**Background**

Stage and studio crews often have to feed a microphone cable, which ends in a male XLR plug, into an amplifier or mixer that has only a 6.35 mm mono jack. They need a straight, passive XLR female to 6.35 mm mono plug adapter. We make small metal and plastic connector parts and assemble them by hand.

**Goals**

- Pin 2 connects to the tip; pins 1 and 3 to the sleeve. Pin 1 makes first. The housing screens the signal.
- The cable locks on when pushed home, and one thumb frees it with at most 12 N.
- The housing can be opened for repair.
- Works cost is at most €3 at 200,000 a year.

**Constraints**

- XLR side, to IEC 61076-2-103: nose 15.6 to 15.8 mm across, entering about 12 mm. Pins are 2.4 mm; 1 and 2 lie 8.1 mm apart, and 3 lies 4.05 mm below their line. The key is 38° from the latch recess, on pin 2's side.
- Jack side, to IEC 60603-11: plug sleeve 6.27 to 6.35 mm across, plug 30 to 32 mm long.
- At most 95 mm long, 21 mm wide and 25 mm high over everything, to fit beside other plugs.
- At most 45 g, since it hangs from the jack.
- Loads: 100 N pull on the locked cable; 80 N from a thumb; 50 N sideways at the free end while plugged in; 50 N pulling on the plug's tip; 50 N pushing on the socket's face.
- At least 0.5 mm of air or plastic between signal and ground.
- Dry use, −20 to +65 °C, under 50 V, 1,000 matings. Plastic that holds the contacts is flame-retardant.
- A casting die or mould may have at most two moving cores besides its halves. Soldering is by hand and needs open access.

# The design

## What the loads ask for

The adapter hangs from its jack like a cantilever. A 50 N knock at the nose acts 54 mm from the start of the plug's barrel, so the barrel sees 50 × 54 = 2,700 N·mm. Fingers under the housing balance a thumb's press, so this is the hardest case, and it sizes the plug and its seat.

The 100 N cable pull passes through a latch small enough to sink into a 15.7 mm nose. Signal and ground run concentrically through a 6.3 mm plug, so insulation has to fit in under a millimetre of radius.

## Layout: two shells clamp one core

A front shell carries the XLR nose and latch. A rear shell screws into it and draws in the plug by a rim, like a union nut. Between them sits a core: insert with contacts, spacer, plug. The core is soldered and tested in the open, then slid in.

| Choice | Taken | Rejected, and why |
|---|---|---|
| Shells | Die cast, zinc in front and aluminium behind, about 20 g the pair | Both in zinc: 29 g, which makes the adapter 6 g too heavy. Turned brass: 4.27 cm³ × 8.5 = 36 g, plus milling for slot and key, against the €3 aim. Bare plastic: no screen |
| Closing | M16 × 0.75 thread, rear shell turning on the plug | Rolled seam: cannot be opened. Plug fixed in the rear shell: twists the wires |
| Cable lock | Rocking zinc latch with a separate steel leaf | Friction alone: sprung contacts cannot hold 100 N. Nylon latch: its bridge would yield |
| Latch pivot | Trunnion trapped between shell and insert | Cross pin: an extra part, with holes in the surface that the cable plug slides over |
| Plug seat | 6 mm long | 2 mm: saves 2.4 g of brass, but overloads the aluminium |

The seat takes the knock as a couple. Less its 0.25 mm chamfer it bears over 5.75 mm, at 10.6 mm across, so its edge pressure is 6 × 2,450 / (10.6 × 5.75²) = 42 MPa. At 2 mm it would be about 360 MPa even without a chamfer, above the aluminium's yield of roughly 150 MPa. The rear shell's thinnest wall, at the thread relief, has a section modulus of 97 mm³, so the knock puts 50 × 31 / 97 = 16 MPa there.

## A latch that a pull cannot open

The latch pivots 2.7 mm behind the face and 5.4 mm above the axis. Its catch stands 1.1 mm above the nose, behind a ramp averaging 16°. A pull acts about 3 mm above the pivot and turns the latch outward, further into engagement. A heel under the shell wall stops it.

The trunnion pushes forward into a block cast inside the nose. The latch's neck is about 0.9 × 2.8 mm at its thinnest: 100 / 2.5 = 40 MPa of direct compression, plus some bending. The heel holds 100 × 3 / 21 = 14 N, which bends the bridge behind the catch, about 2.05 × 2.75 mm, to some 100 MPa. Zinc, at about 220 MPa, carries both.

The catch is flush after about 8° of swing, or 8.9° if the pivot's 0.1 mm of play works against it; that is 2.5 mm at the middle of the button. At 10.5° the latch lands on a slope in the insert. An 80 N thumb puts about 62 N there, over 2 × 2.8 mm: 11 MPa.

The leaf is 0.5 mm spring steel, doubled back so that it fits under the latch. I estimate 2 N on the button at rest and 7.5 N with the catch flush.

A nitrile ring lies in a groove across the latch's bridge and cushions the cable's shell.

## Contacts that tolerate a crooked pin

Each contact has two jaws that close to 1.9 mm. A 2.4 mm pin opens each by 0.25 mm. With jaws 1.3 mm wide, 0.3 mm thick and 5.7 mm long, the force is 3 × 110,000 × 0.0029 × 0.25 / 5.7³ = 1.3 N. The 2.8 mm mouth is wider than the 2.6 mm entry hole, so a pin cannot catch its edges. Contact 1 stands 1 mm forward and makes first.

## Signal through the middle of the plug

The tip and its 3 mm rod are one piece, passing through the sleeve's 4.7 mm bore. That leaves 0.85 mm between them. The rod's hollow end is spun over a solder lug, clamping the plug together. Both lugs are also soldered, so no current depends on a clamp that squeezes plastic.

The barrel, 6.3 mm outside and 4.7 mm inside, has a section modulus of 16.9 mm³: 2,700 / 16.9 = 160 MPa, against about 300 MPa for half-hard brass bar.

## No play, no twisted wires

The nose block keys the insert, two pegs key the spacer to it, and the plug's knurl bites into the spacer. The core therefore stays still while the rear shell turns. Six ribs on the spacer crush by 0.2 mm as the seam closes. Their area is 6 × 0.8 × 1 = 4.8 mm²; at about 60 MPa that gives some 300 N of clamp when new.

## Pieces and processes

At 200,000 a year dies and moulds pay for themselves. Only the plug, the threads, the front shell's rear bore and the rear shell's seat are cut.

| Piece | Material | Process and what it asks |
|---|---|---|
| Front shell | Zinc, nickel-plated | Die cast with one axial slide, thread cut; drafted bores, slot open along the pull |
| Rear shell | Aluminium, nickel-plated | Die cast along its axis on a polished core, seat and thread cut; ribs run along the pull |
| Latch | Zinc, nickel-plated | Die cast; flanks drafted from the pivot's height |
| Retaining ring | Nitrile rubber | Compression moulded; round edges |
| Insert | PA6-GF30 V0 | Injection moulded; core pins from the rear, one slide for the top channel |
| Contact, 3 | Phosphor bronze, silver-plated | Blanked and formed from 0.3 mm strip |
| Latch spring | Spring steel, nickel-plated | Formed from strip; inside bends of 2 mm |
| Spacer | PA6 V0, unfilled | Injection moulded; a flat keeps the gate stub off the turning shell |
| Sleeve | Brass C360, nickel-plated | Turned from bar, knurled |
| Tip | Brass C260, nickel-plated | Cold headed, neck and cone turned; ductile enough to spin over |
| Tip insulator | PA6 | Injection moulded; bore and shank taper alike |
| Rear insulator | Phenolic | Compression moulded; bears soldering heat |
| Sleeve lug, tip lug | Brass C260, tinned | Stamped and bent |

Two 24 AWG wires and a bare link are bought in.

## Assembly from the plug outward

1. Solder the sleeve lug to the sleeve.
2. Thread tip insulator, sleeve, rear insulator and tip lug onto the rod; spin its end over and solder it.
3. Press the contacts into the insert and lay in the leaf.
4. Solder the wires to the lugs, press the spacer over them onto the knurl, then solder wires and link into the contacts. Coil the slack, join the insert to its pegs and test the core.
5. Hook the latch into the front shell from inside and stretch the ring into its groove.
6. Slide in the core, pass the rear shell over the plug, and screw it home with removable thread locker.

## Check against the brief

- **Circuit, pin 1 first, screened housing:** met; contact 2 is wired to the tip, 1 and 3 to the sleeve, contact 1 leads by 1 mm, and the rear shell bears on both the sleeve's rim and the front shell.
- **Insulation 0.5 mm:** met in the plug, 0.85 mm between rod and sleeve; missed wherever the tip's wire touches bare ground, as its cover is only (1.1 − 0.5) / 2 = 0.3 mm. The link, grounded cups and sleeve lug need sleeving, which isn't in the model yet.
- **Length, width, height:** met, 85, about 18.9 and about 22.4 mm, over the stretched ring, of 95, 21 and 25 mm.
- **Mass 45 g:** met, about 42 g. The shells take 20 g, sleeve and tip 13 g, the rest 9 g with wires and solder. The rear shell is aluminium for this reason: 2.25 cm³ × 2.7 = 6 g, where zinc would weigh 2.25 × 6.7 = 15 g and bring the adapter to about 51 g. I keep the long brass collar because it holds the pressure in the aluminium seat low under the sideways load.
- **Nose 15.6 to 15.8 mm:** to be tested. It is cast at 15.65 mm to leave room for plating and the parting line. This relies on a precision die; ordinary parting error could exceed the limit, so the first plated shells must be gauged across it. The nose enters 11.9 mm, up to the ring, which meets the 12 mm or so asked.
- **Pins and key:** met; the contacts lie 4.05 mm off the axis and the key at 38°.
- **Plug sizes:** met, 6.3 mm across (6.27 to 6.35) and 30.5 mm long (30 to 32).
- **100 N pull:** met by the stresses above. The gap between catch and ring is 1.8 mm, and lip thickness varies between cable plugs, so the fit is to be tested on several.
- **Release under 12 N:** to be tested; estimated 7.5 N.
- **80 N thumb:** not shown when hot. The stop's 11 MPa is light for glass-filled nylon. With the thumb at the button's front edge I estimate 170 MPa in the latch's bridge, under the zinc's 220 MPa; but at 65 °C zinc loses about a fifth of that, which leaves about 176 MPa and hardly any margin, so the bridge must be made deeper than 2.05 mm.
- **50 N sideways:** not fully shown. The barrel's 160 MPa is about half its strength, but leaves out the sharp corner at the collar. That corner needs a radius, and its peak stress must be worked out.
- **50 N on the tip:** met; the rod's hollow end has 2.9 mm², so 17 MPa, where even soft brass bears about 100 MPa.
- **50 N on the socket's face:** met, even if the nylon creeps and the clamp fades: 50 / 4.8 = 10 MPa on the ribs, of about 60 MPa.
- **1,000 matings:** to be tested. The leaf is the weak spot, at an estimated 1,180 MPa of 1,400 at full stroke.
- **Temperature range:** to be tested.
- **Flame-retardant contact carrier:** met; the insert is a V0 grade, and so is the spacer, since it backs the contacts and plain PA6 would break the limit. The spacer's grade is unfilled so that its ribs still crush; the clamp force they give is to be measured.
- **Opening for repair:** met; the shells unscrew.
- **€3:** not costed; parts and hand assembly must be priced before release. Cast shells and moulded insulators serve it; nickel plating costs more on the aluminium shell than on zinc.
- **Tooling and soldering limits:** met; no tool needs more than two moving cores, and every joint is soldered outside the shells.

design.py (build123d, millimetres) builds the pieces and their assembly, and ends with product, the parts list, where each made piece names the folder of its shop programs. Its other words: bodies: what moves as one, the first standing still; joins: how the copies of a body hold; joints: a tree, each at 0 in the pose drawn; flexible: thin and springy; stops: copies that meet at the end of a range; springs: their two ends; cables: drawn only; order: each copy with the way it comes from, and how far; show: about six seconds of the product at work; stands: false if it is held, hung or bolted down; mounted: what a wall, door or bench holds; set: formed after fitting; yearly: how many are made in a year; spec: the ratings, loads, sizes and flows of such a product; turn: leaves its place by turning.

FILE: design.py
"""Adapter, 3-pole XLR female to 6.35 mm mono plug. In each piece X runs from the XLR face toward the tip."""
from math import cos, radians, sin, tan

from build123d import *


DRAFT, FINE_DRAFT = 1, 0.6  # degrees
LEAN, PLAY = 0.1, 0.1  # the draft of a low step; the clearance a side

# XLR face: nose, key rib and contacts mate with a plug to IEC 61076-2-103
NOSE_D, NOSE_L, NOSE_EDGE = 15.65, 13.3, 0.5  # as cast; with its plating and the die's parting the nose is 15.6 to 15.8
KEY_ANGLE, KEY_X, KEY_W, KEY_H = 38, 0.8, 1.4, 0.55
PIN_CIRCLE, ENTRY_D = 8.1, 2.6  # for pins of 2.4
PIN_ANGLES = (90, -90, 180)  # contacts 1, 2 and 3, about X from the latch
PIN_LEADS = (1, 0, 0)  # contact 1 stands forward, so that the ground makes first and breaks last

# Front shell
BODY_D, SEAM_D, FRONT_L, SEAM_EDGE = 18.2, 18.5, 31.6, 0.1
BAND_X, BAND_W, BAND_DEPTH, BANDS, LAND_W = 23.8, 2.5, 0.4, 2, 3
SLOT_X, SLOT_END, SLOT_W = 4.5, 23.1, 3.2
RING_D, RING_W, RING_EDGE = 18.5, 1.4, 0.5
GROOVE_D, RING_BORE = 15.1, 14.6  # the ring is drawn free; its groove stretches it by 3%
NOSE_BORE, BODY_BORE, SHOULDER_X = 13.2, 14.7, 14.3
BLOCK_L, BLOCK_W, BLOCK_Z = 3.4, 5, 2.8
THREAD_D, THREAD_PITCH, THREAD_L, THREAD_BORE, THREAD_BORE_L = 16, 0.75, 7, 15.3, 8.8  # M16 x 0.75

# Latch, in the front shell's coordinates
LATCH_W, LATCH_DRAFT, LATCH_EDGE = 2.8, 1.5, 0.3
RAMP = ((4.9, 7.4), (6.6, 8.05), (8.4, 8.2))
CATCH_X, CATCH_Z = 10.1, 8.9
BUTTON_X, BUTTON_Z, BUTTON_L, BUTTON_SLOPE, BUTTON_END = 14.3, 11.4, 7.7, 12, 22.5
NOTCH_X, NOTCH_PITCH, NOTCHES, NOTCH_R, NOTCH_DEPTH = 2.7, 1.75, 3, 0.7, 0.4
PIVOT_X, PIVOT_Z, TOE_D, TOE_W, TOE_NECK, TOE_EDGE = 2.7, 5.4, 1.5, 4.8, 1.3, 0.2
BELLY_Z, BRIDGE_Z, HEEL_X, HEEL_R, HEEL_PLAY = 5.3, 7.35, 24.3, 6, 0.3
SWING = 10.5  # degrees; the catch is flush at 8.9 and sinks 0.2 further

# Rear shell, from the seam
REAR_L, CROWN_D, CROWN_X, END_D, END_EDGE = 20.9, 18.8, 1.2, 12.7, 0.2
TAPER = ((CROWN_X, 9.3), (11, 8.5), (REAR_L, END_D / 2))  # x, radius
RIBS, RIB_H, RIB_LAND = 88, 0.16, 0.4  # the land as a share of the pitch
TONGUES, TONGUE_L, TONGUE_D, TONGUE_TURN = 8, 7, 18.4, 27
BAY_X, BAY_R, BAY_FLANK, TONGUE_R = 1.4, 1.6, 9, 1.1
SPIGOT_L, RELIEF_D, RELIEF_W = 5.8, 14.9, 1.3
REAR_BORE, FLOOR_T, SEAT_D, SEAT_EDGE = 13.8, 6, 10.6, 0.25

# Plug for a jack to IEC 60603-11: 6.35 less its clearance
PLUG_D, PLUG_L, SLEEVE_L, EDGE = 6.3, 30.5, 20.6, 0.15
COLLAR_D, COLLAR_L = SEAT_D - 0.08, 2  # the rear shell turns on it, with 0.04 of play when plated
FLANGE_D, FLANGE_T = 5.9, 1.5
TIP_D, NECK_D, POINT_D, TIP_L = 6.1, 3.8, 0.9, PLUG_L - SLEEVE_L - FLANGE_T
TIP_CORNERS = ((0.8, TIP_D, 0.3), (1.95, NECK_D, 2), (3.2, NECK_D, 0.8), (4.35, TIP_D, 2), (5.7, TIP_D, 0.8), (TIP_L, POINT_D, 0.5))  # x, diameter, radius
RIM_D, RIM_T, LIP_D, LIP_L, SLEEVE_BORE = 12.3, 1, 5.6, 1, 4.7
KNURL_D, KNURL_L, KNURL_GRIP, KNURL_LEAD = 10.3, 2.5, 0.06, 0.4  # as turned; the crests rise 0.1 and bite into the nylon spacer
ROD_D, RIVET_D, RIVET_H, HOLLOW_D, HOLLOW_L = 3, 4.2, 0.3, 2.3, 1.2
BUSH_L, BUSH_PLAY = 8, 0.05
DISC_D, DISC_T, RECESS_L, CHEEK_Y, CHEEK_H = 9.6, 1.3, 0.6, 2.6, 1.2
LUG_T, LUG_R, LUG_L, LUG_W, EYE_D = 0.3, 0.3, 5, 2.4, 1.1
SLEEVE_LUG, TIP_LUG = (7.1, LIP_D + 0.2), (5.4, ROD_D + 0.1)  # ring and hole

# Insert, contacts, spring and spacer
INSERT_L = 25.6
PEG_D, PEG_L, PAD_W = 1.3, 1.5, 2.2
GATE_FLAT = REAR_BORE / 2 - 0.6  # from the axis; it leaves room for a gate's stub of 0.5
CRUSH_RIBS, CRUSH_W, CRUSH_H, CRUSH = 6, 1, 0.3, 0.2  # the ribs are drawn as moulded; closing the shells crushes them by CRUSH, at about 300 N
CHANNEL_W, POCKET_Z, FACE_T, FACE_EDGE, FUNNEL = 3, -1.5, 1.2, 0.2, 0.4
CORE_D, CORE_CIRCLE, CORE_L, CORE_ANGLES = 1.5, 11.4, 8, (135, -135)
STRIP_T, TUBE_X, TUBE_W, TUBE_H, TUBE_R, TUBE_GRIP = 0.3, 10.5, 4.5, 3.1, 0.6, 0.08  # the width leaves the jaws room to follow a pin that is off centre
TUBE_L, CUP_L, SEAT_L, WING_LIP = INSERT_L - TUBE_X, 4, 2.5, 1
WINGS_X, JAW_W = (0, TUBE_L - SEAT_L), TUBE_H - 2 * (TUBE_R + STRIP_T)
JAW_ROOT, JAW_L, JAW_ANGLE, JAW_R = 0.3, 5, 11, 1.2  # the jaws close to 1.9; a pin opens each by 0.25, at 1.3 N
FLARE_L, FLARE_ANGLE, JAW_PLAY, JAW_SLOT_R = 0.5, 30, 0.3, 0.4  # the mouth is 2.8, so the entry hole hides its edges
LEAF_T, LEAF_W, LEAF_R, LEAF_BACK, LEAF_L, LEAF_RISE = 0.5, 2.8, 2, 0.5, 15.5, 5
LEAF_FREE = 4  # degrees that the free leaf stands wider open than it sits: 2 N on the button at rest, 7.5 N with the catch flush
WIRE_D, LINK_D, SLACK_R, SLACK_STEP = 1.1, 0.5, 4, 1.2  # 24 AWG

# Places that follow from the sizes
AXIS_Z = CROWN_D / 2
RING_X = NOSE_L - RING_W
COLLAR_X = FRONT_L + REAR_L
SLEEVE_END = COLLAR_X + COLLAR_L + SLEEVE_L
SHANK_L = FLOOR_T + RIM_T + KNURL_L
SHANK_X = COLLAR_X - SHANK_L
SPACER_L = COLLAR_X - FLOOR_T - RIM_T - CRUSH_H - INSERT_L
TIP_LUG_X = SHANK_X - LIP_L - DISC_T
ROD_L = SLEEVE_END + FLANGE_T - TIP_LUG_X + LUG_T
LEAF_X = BLOCK_L + 2 * PLAY + LEAF_T + LEAF_R
LEAF_ARM = (BELLY_Z - POCKET_Z - LEAF_BACK - (LEAF_R + LEAF_T) * (1 + cos(radians(LEAF_RISE)))) / sin(radians(LEAF_RISE))
LEAF_TIP_X = LEAF_X + LEAF_ARM * cos(radians(LEAF_RISE)) - (LEAF_R + LEAF_T) * sin(radians(LEAF_RISE))
CUP_END, CUP_FLOOR = INSERT_L + CUP_L, (PIN_CIRCLE - TUBE_H) / 2 + STRIP_T
FROM_X = (Align.MIN, Align.CENTER, Align.MIN)


def drafted(d, length, angle=DRAFT):
    """The radius that a diameter has reached after that length of draft."""
    return d / 2 + length * tan(radians(angle))


def turned(*points):
    """An outline of (x, radius), revolved about X."""
    with BuildPart(mode=Mode.PRIVATE) as body:
        with BuildSketch():
            Polygon(*points, align=None)
        revolve(axis=Axis.X)
    return body.part


def around(shape, angles):
    return [shape.rotate(Axis.X, angle) for angle in angles]


def shell_bore(end, play=0):
    """The cored, stepped bore of the front shell up to x = end, as (x, radius)."""
    return [(0, NOSE_BORE / 2 - play), (SHOULDER_X, drafted(NOSE_BORE, SHOULDER_X) - play),
            (SHOULDER_X, BODY_BORE / 2 - play), (end, drafted(BODY_BORE, end - SHOULDER_X) - play)]


def make_front_shell():
    with BuildPart() as shell:
        add(turned((0, 0), (0, NOSE_D / 2), (NOSE_L, NOSE_D / 2), (NOSE_L + LEAN, BODY_D / 2), (BAND_X, BODY_D / 2), (BAND_X + BANDS * BAND_W, SEAM_D / 2),
                   (FRONT_L - SEAM_EDGE, SEAM_D / 2), (FRONT_L, SEAM_D / 2 - SEAM_EDGE), (FRONT_L, 0)))
        fillet(shell.edges().filter_by(GeomType.CIRCLE).sort_by(Axis.X)[0], NOSE_EDGE)
        # Key rib; its outer flank drops along the die's pull
        crest = Vector(0, NOSE_D / 2 + KEY_H - KEY_W / 2).rotate(Axis.Z, -KEY_ANGLE)
        with BuildPart() as rib:
            with BuildSketch(Plane.YZ.offset(KEY_X)):
                with Locations(crest - (0, KEY_W / 2)):
                    SlotCenterToCenter(KEY_W, KEY_W, rotation=90)
            extrude(amount=RING_X - KEY_X)
            fillet(rib.edges().group_by(Axis.X)[0], NOSE_EDGE)
        add(turned((RING_X - LEAN, RING_D / 2), (RING_X, GROOVE_D / 2), (NOSE_L, GROOVE_D / 2), (NOSE_L, RING_D / 2)), mode=Mode.SUBTRACT)  # ring groove
        # Saw-tooth grip bands, which stop at a land on each side
        with BuildPart(mode=Mode.SUBTRACT):
            for k in range(BANDS):
                x, r = BAND_X + k * BAND_W, (BODY_D + k * (SEAM_D - BODY_D) / BANDS) / 2
                add(turned((x, r), (x + BAND_W - 2 * LEAN, r - BAND_DEPTH), (x + BAND_W, r + BAND_DEPTH), (x, r + BAND_DEPTH)))
            Box(2 * FRONT_L, 2 * SEAM_D, LAND_W, mode=Mode.SUBTRACT)
        # Bore and thread; the latch's heel stops on the plain length between slot and thread
        add(turned((0, 0), *shell_bore(FRONT_L - THREAD_BORE_L), (FRONT_L - THREAD_BORE_L, THREAD_BORE / 2), (FRONT_L - THREAD_L, THREAD_BORE / 2),
                   (FRONT_L - THREAD_L, THREAD_D / 2), (FRONT_L, THREAD_D / 2), (FRONT_L, 0)), mode=Mode.SUBTRACT)
        with Locations((SLOT_X, 0, 0)):
            Box(SLOT_END - SLOT_X, SLOT_W, SEAM_D, align=FROM_X, mode=Mode.SUBTRACT)
        # Block that keys the insert, with a socket for the latch's toe
        with BuildPart():
            with BuildSketch(Plane.YZ):
                with Locations((0, BLOCK_Z)):
                    RectangleRounded(BLOCK_W, NOSE_BORE / 2 + 0.4 - BLOCK_Z, 0.5, align=(Align.CENTER, Align.MIN))
            extrude(amount=BLOCK_L, taper=2 * DRAFT)
            with BuildSketch(Plane.XZ):
                with Locations((PIVOT_X + TOE_D, PIVOT_Z)):
                    SlotCenterToCenter(2 * TOE_D, TOE_D + 2 * PLAY)
            extrude(amount=BLOCK_W, both=True, mode=Mode.SUBTRACT)
    return shell.part


def make_latch():
    pad = Plane.XY.rotated((0, 0, BUTTON_SLOPE)).shift_origin((BUTTON_X, BUTTON_Z, 0))
    toe_top, toe_bottom = (PIVOT_X, PIVOT_Z + TOE_NECK / 2), (PIVOT_X, PIVOT_Z - TOE_NECK / 2)
    heel_x, heel_z = BUTTON_END + LATCH_EDGE + PLAY, THREAD_BORE / 2
    with BuildPart() as latch:
        with BuildSketch(Plane.XZ) as side:
            with BuildLine():
                ThreePointArc(*RAMP)
                Polyline(RAMP[-1], (CATCH_X, CATCH_Z), (CATCH_X + LEAN, BRIDGE_Z), (NOSE_L + PLAY, BRIDGE_Z), pad.origin,
                         pad.from_local_coords((BUTTON_L, 0)), (BUTTON_END, heel_z + LEAN))
                # Heel, belly and toe
                Polyline((BUTTON_END, heel_z + LEAN), (HEEL_X - LEAN, heel_z + LEAN), (HEEL_X, PIVOT_Z), (HEEL_X, BELLY_Z), (2 * PIVOT_X, BELLY_Z),
                         toe_bottom, toe_top, (RAMP[0][0] - LEAN, toe_top[1]), RAMP[0])
            make_face()
            with Locations(*[pad.from_local_coords((NOTCH_X + k * NOTCH_PITCH, NOTCH_R - NOTCH_DEPTH)) for k in range(NOTCHES)]):
                Circle(NOTCH_R, mode=Mode.SUBTRACT)
            ridges = side.vertices().filter_by_position(Axis.Y, BODY_D / 2, BODY_D)
            roots = side.vertices().filter_by_position(Axis.Y, PIVOT_Z, NOSE_D / 2).filter_by_position(Axis.X, SLOT_X, SLOT_END)
            fillet(ridges + roots, LATCH_EDGE)
        extrude(amount=LATCH_W / 2, both=True)
        # The flanks lean in from the parting, at the height of the toe
        with BuildSketch(Plane.YZ):
            lean = [(drafted(LATCH_W, -abs(z - PIVOT_Z), LATCH_DRAFT), z) for z in (0, PIVOT_Z, SEAM_D)]
            Polygon(*lean, *[(-y, z) for y, z in reversed(lean)], align=None)
        extrude(amount=FRONT_L, mode=Mode.INTERSECT)
        # The heel is crowned a little tighter than the bore that it stops on
        add(Pos(Z=heel_z - HEEL_R) * turned((heel_x, HEEL_R), (FRONT_L, HEEL_R), (FRONT_L, HEEL_R + 1), (heel_x - LEAN, HEEL_R + 1)), mode=Mode.SUBTRACT)
        # Trunnion: the block's socket holds it in front and the insert's step behind, with 0.1 of play each way
        with BuildPart() as trunnion:
            with Locations((PIVOT_X, 0, PIVOT_Z)):
                Cylinder(TOE_D / 2, TOE_W, rotation=(90, 0, 0))
            fillet(trunnion.edges().filter_by(GeomType.CIRCLE), TOE_EDGE)
    return latch.part


def make_retaining_ring():
    with BuildPart() as ring:
        with BuildSketch():
            with Locations((0, RING_BORE / 2)):
                RectangleRounded(RING_W, (RING_D - RING_BORE) / 2, RING_EDGE, align=Align.MIN)
        revolve(axis=Axis.X)
    return ring.part


def make_rear_shell():
    half_pitch = CROWN_D / 2 * sin(radians(180 / TONGUES))
    with BuildPart() as shell:
        # Ribbed taper
        for x, r in TAPER:
            with BuildSketch(Plane.YZ.offset(x)):
                rib = ((r, -RIB_LAND / 2), (r, RIB_LAND / 2), (r - RIB_H, 0.5))
                Polygon(*[Vector(0, radius).rotate(Axis.Z, (k + turn) * 360 / RIBS) for k in range(RIBS) for radius, turn in rib], align=None)
        loft()
        add(turned((REAR_L + 1, END_D / 2 - END_EDGE - 1), (REAR_L + 1, END_D), (REAR_L - 2, END_D / 2 - END_EDGE + 2)), mode=Mode.SUBTRACT)  # the ribs run out in a broken edge
        # Smooth band, scalloped into tongues
        with BuildPart(mode=Mode.PRIVATE) as bay:
            with BuildSketch(Plane.XY.offset(CROWN_D / 4)):
                with BuildLine():
                    head = JernArc((BAY_X, 0), (0, 1), BAY_R, BAY_FLANK - 90)
                    tip = JernArc((TONGUE_L, half_pitch), (0, -1), TONGUE_R, BAY_FLANK - 90)
                    Line(head @ 1, tip @ 1)
                    Polyline(tip @ 0, (TONGUE_L + 1, half_pitch), (TONGUE_L + 1, 0))
                    mirror(about=Plane.XZ)
                make_face()
            extrude(amount=CROWN_D / 3)
        with BuildPart(mode=Mode.PRIVATE) as band:
            with BuildSketch():
                with BuildLine():
                    rim = Polyline((TONGUE_L + 0.1, TONGUE_D / 2), (TONGUE_L + 0.1, 0), (0, 0), (0, SEAM_D / 2 - SEAM_EDGE), (SEAM_EDGE, SEAM_D / 2), (CROWN_X, CROWN_D / 2))
                    TangentArc(rim @ 1, rim @ 0, tangent=(1, -tan(radians(DRAFT))))
                make_face()
            revolve(axis=Axis.X)
            add(around(bay.part, [(k + 0.5) * 360 / TONGUES for k in range(TONGUES)]), mode=Mode.SUBTRACT)
        add(band.part)
        # Threaded spigot, room, and the seat whose floor draws the plug's rim forward
        add(turned((0, 0), (0, RELIEF_D / 2), (-RELIEF_W, RELIEF_D / 2), (-RELIEF_W, THREAD_D / 2), ((THREAD_D - RELIEF_D) / 2 - SPIGOT_L, THREAD_D / 2),
                   (-SPIGOT_L, RELIEF_D / 2), (-SPIGOT_L, 0)))
        floor_x = REAR_L - FLOOR_T
        floor_r = drafted(REAR_BORE, -SPIGOT_L - floor_x)
        add(turned((-SPIGOT_L, 0), (-SPIGOT_L, REAR_BORE / 2), (floor_x - SEAT_EDGE, floor_r), (floor_x, floor_r - SEAT_EDGE), (floor_x, SEAT_D / 2 + SEAT_EDGE),
                   (floor_x + SEAT_EDGE, SEAT_D / 2), (REAR_L, SEAT_D / 2), (REAR_L, 0)), mode=Mode.SUBTRACT)
    return shell.part


def shank_outline():
    """The sleeve's inner end as (x, radius): a lip that centres the lug, the knurl, and the back of the rim."""
    knurl, rim_x = (KNURL_D + KNURL_GRIP) / 2, -FLOOR_T - RIM_T
    return [(-SHANK_L - LIP_L, LIP_D / 2), (-SHANK_L, LIP_D / 2), (-SHANK_L, knurl - KNURL_LEAD / 2), (KNURL_LEAD - SHANK_L, knurl), (rim_x, knurl), (rim_x, RIM_D / 2)]


def barrel_outline():
    """The rest of the sleeve's outside: the rim's face, the collar and the barrel."""
    collar, end = COLLAR_D / 2, COLLAR_L + SLEEVE_L
    return [(-FLOOR_T, RIM_D / 2), (-FLOOR_T, collar), (COLLAR_L - EDGE, collar), (COLLAR_L, collar - EDGE),
            (COLLAR_L, PLUG_D / 2), (end - EDGE, PLUG_D / 2), (end, PLUG_D / 2 - EDGE)]


def make_sleeve():
    return turned((-SHANK_L - LIP_L, SLEEVE_BORE / 2), *shank_outline(), *barrel_outline(), (COLLAR_L + SLEEVE_L, SLEEVE_BORE / 2))


def tip_outline():
    """Flange, neck, bulb and cone."""
    with BuildLine(mode=Mode.PRIVATE) as outline:
        FilletPolyline((0, TIP_D / 2), *[(x, d / 2) for x, d, _ in TIP_CORNERS], (TIP_L, 0), radius=[r for *_, r in TIP_CORNERS])
    return outline.wire()


def make_tip():
    with BuildPart() as tip:
        with BuildSketch():
            with BuildLine():
                add(tip_outline())
                # Rod; its hollow end is rolled over the tip lug
                lip_x, floor_x = -ROD_L - RIVET_H, HOLLOW_L - ROD_L
                Polyline((0, TIP_D / 2), (0, ROD_D / 2), (-ROD_L, ROD_D / 2), (-ROD_L, RIVET_D / 2))
                FilletPolyline((-ROD_L, RIVET_D / 2), (lip_x, RIVET_D / 2), (lip_x, HOLLOW_D / 2), (floor_x, HOLLOW_D / 2), (floor_x, 0), radius=2 / 3 * RIVET_H)
                Line((floor_x, 0), (TIP_L, 0))
            make_face()
        revolve(axis=Axis.X)
    return tip.part


def make_tip_insulator():
    """A flanged bush that centres the rod in the sleeve's bore. Bore and shank taper alike, so the wall is even."""
    outer, inner = SLEEVE_BORE - BUSH_PLAY, ROD_D + BUSH_PLAY
    return turned((FLANGE_T, drafted(inner, BUSH_L + FLANGE_T, FINE_DRAFT)), (FLANGE_T, FLANGE_D / 2), (0, FLANGE_D / 2), (0, outer / 2),
                  (-BUSH_L, drafted(outer, -BUSH_L, FINE_DRAFT)), (-BUSH_L, inner / 2))


def make_rear_insulator():
    """A phenolic cap on the sleeve's lip. A notch takes the sleeve lug's tail and two cheeks the tip lug's, so that the tip cannot turn."""
    hole, recess, notch = (ROD_D + BUSH_PLAY) / 2, (LIP_D + BUSH_PLAY) / 2, LUG_W + 2 * PLAY
    with BuildPart() as cap:
        add(turned((0, hole), (0, recess), (-RECESS_L, recess), (-RECESS_L, DISC_D / 2), (DISC_T, DISC_D / 2), (DISC_T, hole)))
        with BuildSketch(Plane.YZ.offset(DISC_T)):
            Circle(DISC_D / 2)
            with Locations((CHEEK_Y, 0)):
                Rectangle(DISC_D, notch + 3 * CHEEK_H, align=(Align.MIN, Align.CENTER), mode=Mode.INTERSECT)
            Rectangle(DISC_D, notch, mode=Mode.SUBTRACT)
        extrude(amount=CHEEK_H)
        with Locations((0, -SLEEVE_LUG[0] / 2, 0)):
            Box(DISC_D, DISC_D, notch, align=(Align.CENTER, Align.MAX, Align.CENTER), mode=Mode.SUBTRACT)
    return cap.part

def lug(ring_d, hole_d):
    """A ring with an upright solder tail."""
    with BuildPart() as part:
        with BuildSketch(Plane.YZ):
            with BuildLine():
                foot = Line((0, LUG_T / 2), (ring_d / 2, LUG_T / 2))
                bend = JernArc(foot @ 1, foot % 1, LUG_R + LUG_T / 2, 90)
                tail = PolarLine(bend @ 1, LUG_L, 90)
            trace(line_width=LUG_T)
        extrude(amount=LUG_W / 2, both=True)
        fillet(part.edges().filter_by(Axis.Y).group_by(Axis.Z)[-1], LUG_W / 3)
        with BuildSketch():
            Circle(ring_d / 2)
        extrude(amount=LUG_T)
        Hole(hole_d / 2)
        with Locations(Plane.XZ * Pos(0, (tail @ 1).Y - LUG_W / 2, -(tail @ 1).X)):
            Cylinder(EYE_D / 2, 2 * LUG_T, mode=Mode.SUBTRACT)
    return part.part


def make_sleeve_lug():
    return lug(*SLEEVE_LUG)


def make_tip_lug():
    return lug(*TIP_LUG)

def insert_channel():
    """The room along the insert's top: notch for the block and the trunnion, pocket for the spring, and the slope that stops the latch."""
    step_x, end_x = LEAF_X + LEAF_L + 2 * PLAY, HEEL_X + HEEL_PLAY
    with BuildPart(mode=Mode.PRIVATE) as channel:
        for start, end, width, floor in ((-1, BLOCK_L + PLAY, BLOCK_W + 2 * PLAY, BLOCK_Z - PLAY), (BLOCK_L + PLAY, end_x, CHANNEL_W, POCKET_Z)):
            with BuildSketch(Plane.XY.offset(floor)):
                with Locations(((start + end) / 2, 0)):
                    Rectangle(end - start, width)
            extrude(amount=BODY_D - floor, taper=-DRAFT)
        with BuildSketch(Plane.XZ):
            belly = [(x, PIVOT_Z - (PIVOT_Z - BELLY_Z) / cos(radians(SWING)) - (x - PIVOT_X) * tan(radians(SWING))) for x in (INSERT_L, step_x + LEAN)]
            Polygon((step_x, POCKET_Z), (INSERT_L, POCKET_Z), *belly, align=None)
        extrude(amount=CHANNEL_W, both=True, mode=Mode.SUBTRACT)
    return channel.part


def make_insert():
    with BuildPart() as insert:
        add(turned((0, 0), *shell_bore(INSERT_L, PLAY), (INSERT_L, 0)))
        chamfer(insert.edges().sort_by(Axis.X)[0], FACE_EDGE)
        add(insert_channel(), mode=Mode.SUBTRACT)
        # Each contact's way: a seat for its barrel, a slot for its jaws and a bore for the pin
        for angle, ahead in zip(PIN_ANGLES, PIN_LEADS):
            seat_x = TUBE_X - ahead
            with BuildPart(mode=Mode.PRIVATE) as way:
                with BuildSketch(Plane.YZ.offset(seat_x)):
                    RectangleRounded(TUBE_W - TUBE_GRIP, TUBE_H - TUBE_GRIP, TUBE_R + STRIP_T - TUBE_GRIP / 2)
                extrude(amount=SEAT_L)
                extrude(way.faces().sort_by(Axis.X)[-1], INSERT_L - seat_x - SEAT_L, taper=-FINE_DRAFT)
                with BuildSketch(Plane.ZY.offset(-seat_x)):
                    RectangleRounded(JAW_W + 2 * JAW_PLAY, TUBE_W - TUBE_GRIP, JAW_SLOT_R)
                extrude(amount=seat_x - FACE_T, taper=FINE_DRAFT)
                add(turned((0, 0), (0, ENTRY_D / 2 + FUNNEL), (FUNNEL, ENTRY_D / 2), (FACE_T, ENTRY_D / 2),
                           (seat_x, drafted(ENTRY_D, seat_x - FACE_T, FINE_DRAFT)), (seat_x, 0)))
            add(Rot(X=angle) * Pos(Z=PIN_CIRCLE / 2) * way.part, mode=Mode.SUBTRACT)
        core = turned((0, 0), (0, CORE_D / 2), (-CORE_L, drafted(CORE_D, -CORE_L, FINE_DRAFT)), (-CORE_L, 0))
        add(around(Pos(INSERT_L, 0, CORE_CIRCLE / 2) * core, CORE_ANGLES), mode=Mode.SUBTRACT)
    return insert.part


def make_contact():
    """A trough, closed by two pairs of wings. Its sides run forward as sprung jaws; its open end is the solder cup."""
    side, floor, corner = (TUBE_W - STRIP_T) / 2, (STRIP_T - TUBE_H) / 2, TUBE_R + STRIP_T / 2
    with BuildPart() as contact:
        for length, top in ((TUBE_L, JAW_W / 2), (TUBE_L + CUP_L, 0)):
            with BuildSketch(Plane.YZ):
                with BuildLine():
                    FilletPolyline((-side, top), (-side, floor), (side, floor), (side, top), radius=corner)
                trace(line_width=STRIP_T)
            extrude(amount=length)
        for start in WINGS_X:
            with BuildSketch(Plane.YZ.offset(start)):
                with BuildLine():
                    curl = JernArc((side, JAW_W / 2), (0, 1), corner, 90)
                    PolarLine(curl @ 1, WING_LIP, 180)
                trace(line_width=STRIP_T)
                mirror(about=Plane.YZ)
            extrude(amount=SEAT_L)
        with BuildSketch():
            with BuildLine():
                root = Line((0, side), (-JAW_ROOT, side))
                knee = JernArc(root @ 1, root % 1, JAW_R + STRIP_T / 2, JAW_ANGLE)
                beam = PolarLine(knee @ 1, JAW_L, 180 + JAW_ANGLE)
                throat = JernArc(beam @ 1, beam % 1, JAW_R + STRIP_T / 2, -JAW_ANGLE - FLARE_ANGLE)
                PolarLine(throat @ 1, FLARE_L, 180 - FLARE_ANGLE)
            trace(line_width=STRIP_T)
            mirror(about=Plane.XZ)
        extrude(amount=JAW_W / 2, both=True)
    return contact.part


def make_latch_spring():
    with BuildPart() as spring:
        with BuildSketch(Plane.XZ):
            with BuildLine():
                base = Line((LEAF_L, LEAF_T / 2), (0, LEAF_T / 2))
                lower = JernArc(base @ 1, base % 1, LEAF_R + LEAF_T / 2, -90)
                back = PolarLine(lower @ 1, LEAF_BACK, 90)
                upper = JernArc(back @ 1, back % 1, LEAF_R + LEAF_T / 2, LEAF_RISE - 90)
                PolarLine(upper @ 1, LEAF_ARM, LEAF_RISE)
            trace(line_width=LEAF_T)
        extrude(amount=LEAF_W / 2, both=True)
    return spring.part


def make_spacer():
    """A strut between insert and plug. It backs the contacts, keeps the plug from turning, and keeps the joints off the shell."""
    outer, seat_x = REAR_BORE - 2 * PLAY, SPACER_L + CRUSH_H - KNURL_L
    with BuildPart() as spacer:
        add(turned((0, 0), (0, outer / 2), (SPACER_L, drafted(outer, -SPACER_L)), (SPACER_L, 0)))
        # A flat keeps the gate's stub off the rear shell, which turns over it
        split(bisect_by=Plane.XY.rotated((0, FINE_DRAFT, 0)).offset(GATE_FLAT), keep=Keep.BOTTOM)
        # Pegs for the insert's two cored holes, and a pad that reaches contact 1
        peg = turned((0, 0), (0, PEG_D / 2), (-PEG_L, drafted(PEG_D, -PEG_L)), (-PEG_L, 0))
        add(around(Pos(Z=CORE_CIRCLE / 2) * peg, CORE_ANGLES))
        with Locations(Rot(X=PIN_ANGLES[0])):
            Box(PIN_LEADS[0], PAD_W, (PIN_CIRCLE + TUBE_H) / 2, align=(Align.MAX, Align.CENTER, Align.MIN))
        # Crush ribs against the plug's rim
        with BuildSketch(Plane.YZ.offset(SPACER_L)):
            with PolarLocations((KNURL_D + RIM_D) / 4 + PLAY, CRUSH_RIBS):
                Rectangle((RIM_D - KNURL_D) / 2 - 2 * PLAY, CRUSH_W)
        extrude(amount=CRUSH_H + CRUSH)
        add(turned((-PEG_L, 0), (-PEG_L, drafted(KNURL_D, -PEG_L - seat_x, FINE_DRAFT)), (seat_x, KNURL_D / 2), (SPACER_L, KNURL_D / 2), (SPACER_L, 0)), mode=Mode.SUBTRACT)
    return spacer.part


def on_axis(x, turn=(0, 0, 0)):
    """A place x behind the XLR face. The adapter lies latch up, with its tip toward -Y."""
    return Location((0, 0, AXIS_Z), (0, 0, -90)) * Location((x, 0, 0), turn)


def point(x, radius, angle=0):
    return list((on_axis(x, (angle, 0, 0)) * Pos(Z=radius)).position)


def lead(pin, lug_x, ring_d):
    """A wire from a contact's cup to the eye of a lug, with one turn of slack."""
    angle, eye_x = PIN_ANGLES[pin], lug_x - (LUG_T + LUG_R + LUG_L - LUG_W / 2)
    coil = [on_axis(CUP_END + (k + 1) * SLACK_STEP, (angle + 90 * k, 0, 0)) * Pos(Z=SLACK_R) for k in (1, 2, 3)]
    return [*[["housing", point(x, CUP_FLOOR + WIRE_D / 2, angle), AFT] for x in (CUP_END - CUP_L / 2 - PIN_LEADS[pin], CUP_END + 0.5)],
            *[["housing", list(place.position), list(place.x_axis.direction - 4 * place.y_axis.direction)] for place in coil],
            ["housing", point(eye_x, ring_d / 2 + LUG_R, angle), AFT]]


AFT, FORE, ACROSS, UP = [0, -1, 0], [0, 1, 0], [1, 0, 0], [0, 0, 1]
PIVOT = point(PIVOT_X, PIVOT_Z)

if __name__ == "__main__":
    contact = make_contact()
    assembly = Compound(children=[
        on_axis(0) * make_front_shell(),  # Front shell-1
        on_axis(0) * make_latch(),  # Latch-1
        on_axis(RING_X) * make_retaining_ring(),  # Retaining ring-1
        on_axis(0) * make_insert(),  # Insert-1
        *[on_axis(TUBE_X - ahead, (angle, 0, 0)) * Pos(Z=PIN_CIRCLE / 2) * contact for angle, ahead in zip(PIN_ANGLES, PIN_LEADS)],  # Contact
        on_axis(LEAF_X) * Pos(Z=POCKET_Z) * make_latch_spring(),  # Latch spring-1
        on_axis(INSERT_L) * make_spacer(),  # Spacer-1
        on_axis(FRONT_L, (TONGUE_TURN, 0, 0)) * make_rear_shell(),  # Rear shell-1
        on_axis(COLLAR_X) * make_sleeve(),  # Sleeve-1
        on_axis(SLEEVE_END) * make_tip_insulator(),  # Tip insulator-1
        on_axis(SLEEVE_END + FLANGE_T) * make_tip(),  # Tip-1
        on_axis(SHANK_X, (PIN_ANGLES[0] + 90, -90, 0)) * make_sleeve_lug(),  # Sleeve lug-1
        on_axis(SHANK_X - LIP_L, (0, 180, 0)) * make_rear_insulator(),  # Rear insulator-1
        on_axis(TIP_LUG_X, (PIN_ANGLES[1] + 90, -90, 0)) * make_tip_lug(),  # Tip lug-1
    ])

product = {
    "name": "XLR female to 6.35 mm mono plug adapter",
    "yearly": 200000,
    "pieces": {
        "Front shell": {"folder": "front_shell", "material": "zinc", "finish": "nickel",
                        "threads": [{"male": False, "d": THREAD_D, "pitch": THREAD_PITCH, "from": [FRONT_L, 0, 0], "to": [FRONT_L - THREAD_L, 0, 0]}]},
        "Rear shell": {"folder": "rear_shell", "material": "aluminium", "finish": "nickel",
                       "threads": [{"male": True, "d": THREAD_D, "pitch": THREAD_PITCH, "from": [-RELIEF_W, 0, 0], "to": [-SPIGOT_L, 0, 0]}]},
        "Latch": {"folder": "latch", "material": "zinc", "finish": "nickel"},
        "Retaining ring": {"folder": "retaining_ring", "material": "rubber NBR", "finish": "black rubber"},
        "Insert": {"folder": "insert", "material": "PA6-GF30 V0", "finish": "black plastic"},
        "Contact": {"folder": "contact", "material": "phosphor bronze", "finish": "silver"},
        "Latch spring": {"folder": "latch_spring", "material": "spring steel", "finish": "nickel", "flexible": True},
        "Spacer": {"folder": "spacer", "material": "PA6 V0", "finish": "white plastic"},
        "Sleeve": {"folder": "sleeve", "material": "brass C360", "finish": "nickel"},
        "Tip": {"folder": "tip", "material": "brass C260", "finish": "nickel", "set": True},
        "Tip insulator": {"folder": "tip_insulator", "material": "PA6", "finish": "black plastic"},
        "Rear insulator": {"folder": "rear_insulator", "material": "bakelite", "finish": "black plastic"},
        "Sleeve lug": {"folder": "sleeve_lug", "material": "brass C260", "finish": "tin"},
        "Tip lug": {"folder": "tip_lug", "material": "brass C260", "finish": "tin"},
    },
    "bodies": {"housing": ["Front shell-1"], "latch": ["Latch-1"]},
    "joins": [["Sleeve-1", "Spacer-1", "press"],  # knurled; the knurl is drawn plain
              ["Sleeve lug-1", "Sleeve-1", "solder"],
              ["Tip-1", "Tip lug-1", "stake"], ["Tip lug-1", "Tip-1", "solder"],  # both lugs are soldered on, so that no current depends on a clamp through plastic
              ["Rear shell-1", "Front shell-1", "glue"],  # the thread holds them; the glue is a removable thread locker
              *[[f"Contact-{n}", "Insert-1", "press"] for n in (1, 2, 3)]],  # a light fit; the seat's shoulder and the spacer shut them in
    "joints": [{"name": "release", "type": "hinge", "on": "housing", "moves": "latch", "at": PIVOT, "axis": ACROSS, "range": [0, SWING]}],
    "stops": [{"joint": "release", "at": 0, "between": ["Latch-1", "Front shell-1"]},
              {"joint": "release", "at": SWING, "between": ["Latch-1", "Insert-1"]}],
    "springs": [{"copy": "Latch spring-1", "from": ["housing", point(LEAF_X + LEAF_L, POCKET_Z + LEAF_T / 2)],
                 "to": ["latch", point(LEAF_TIP_X, BELLY_Z - LEAF_T / 2)]}],
    "cables": [  # contact 2 to the tip, contact 1 to the sleeve, a bare link from 1 to 3; their ends are soldered, which is not drawn
        {"d": WIRE_D, "finish": "red plastic", "through": lead(1, TIP_LUG_X, TIP_LUG[0])},
        {"d": WIRE_D, "finish": "black plastic", "through": lead(0, SHANK_X, SLEEVE_LUG[0])},
        {"d": LINK_D, "finish": "tin", "through": [["housing", point(CUP_END - PIN_LEADS[k], CUP_FLOOR, PIN_ANGLES[k]), way] for k, way in ((0, AFT), (2, FORE))]},
    ],
    "order": [
        {"group": "ground", "steps": [{"put": ["Sleeve-1"]}, {"put": ["Sleeve lug-1"], "from": FORE, "travel": 5}]},
        {"group": "plug", "steps": [
            {"put": ["Tip-1"]},
            *[{"put": [name], "from": FORE, "travel": 40} for name in ("Tip insulator-1", "@ground", "Rear insulator-1", "Tip lug-1")]]},
        {"group": "socket", "steps": [
            {"put": ["Insert-1"]},
            {"put": ["Contact-1", "Contact-2", "Contact-3"], "from": AFT, "travel": 25},
            {"put": ["Latch spring-1"], "from": UP, "travel": 10}]},
        {"group": "core", "steps": [  # the wires are soldered to the lugs, drawn through the spacer and soldered into the cups, all in the open
            {"put": ["@plug"]},
            {"put": ["Spacer-1"], "from": FORE, "travel": 15},
            {"put": ["@socket"], "from": FORE, "travel": 10}]},
        {"put": ["Front shell-1"]},
        {"put": ["Latch-1"], "turn": {"at": PIVOT, "axis": ACROSS, "angle": 20}, "from": AFT, "travel": 32},
        {"put": ["Retaining ring-1"], "from": FORE, "travel": 15},
        {"put": ["@core"], "from": AFT, "travel": 35},
        {"put": ["Rear shell-1"], "from": AFT, "travel": 60},  # it screws on like a union nut, so the wires are not twisted
    ],
    "show": [{"move": {"release": SWING}, "seconds": 1.5}, {"move": {"release": 0}, "seconds": 1.5},
             {"move": {"release": SWING}, "seconds": 1.5}, {"move": {"release": 0}, "seconds": 1.5}],
    "stands": False, "mounted": ["Sleeve-1"],  # in use it is plugged in, and the jack holds it by the sleeve
    "spec": {"size": [85, 19, 22], "grams": 45, "loads": [
        {"joint": "release", "newtons": 80},  # a thumb's full force
        {"on": "Latch-1", "newtons": 100, "way": FORE, "at": point(CATCH_X, (CATCH_Z + NOSE_D / 2) / 2)},  # a tug on the latched cable
        {"on": "Front shell-1", "newtons": 50, "way": ACROSS, "at": point(NOSE_EDGE, NOSE_D / 2, 90)},  # a knock on the nose
        {"on": "Tip-1", "newtons": 50, "way": AFT},  # a stiff jack
        {"on": "Insert-1", "newtons": 50, "way": AFT}]},  # a plug pushed in askew
}
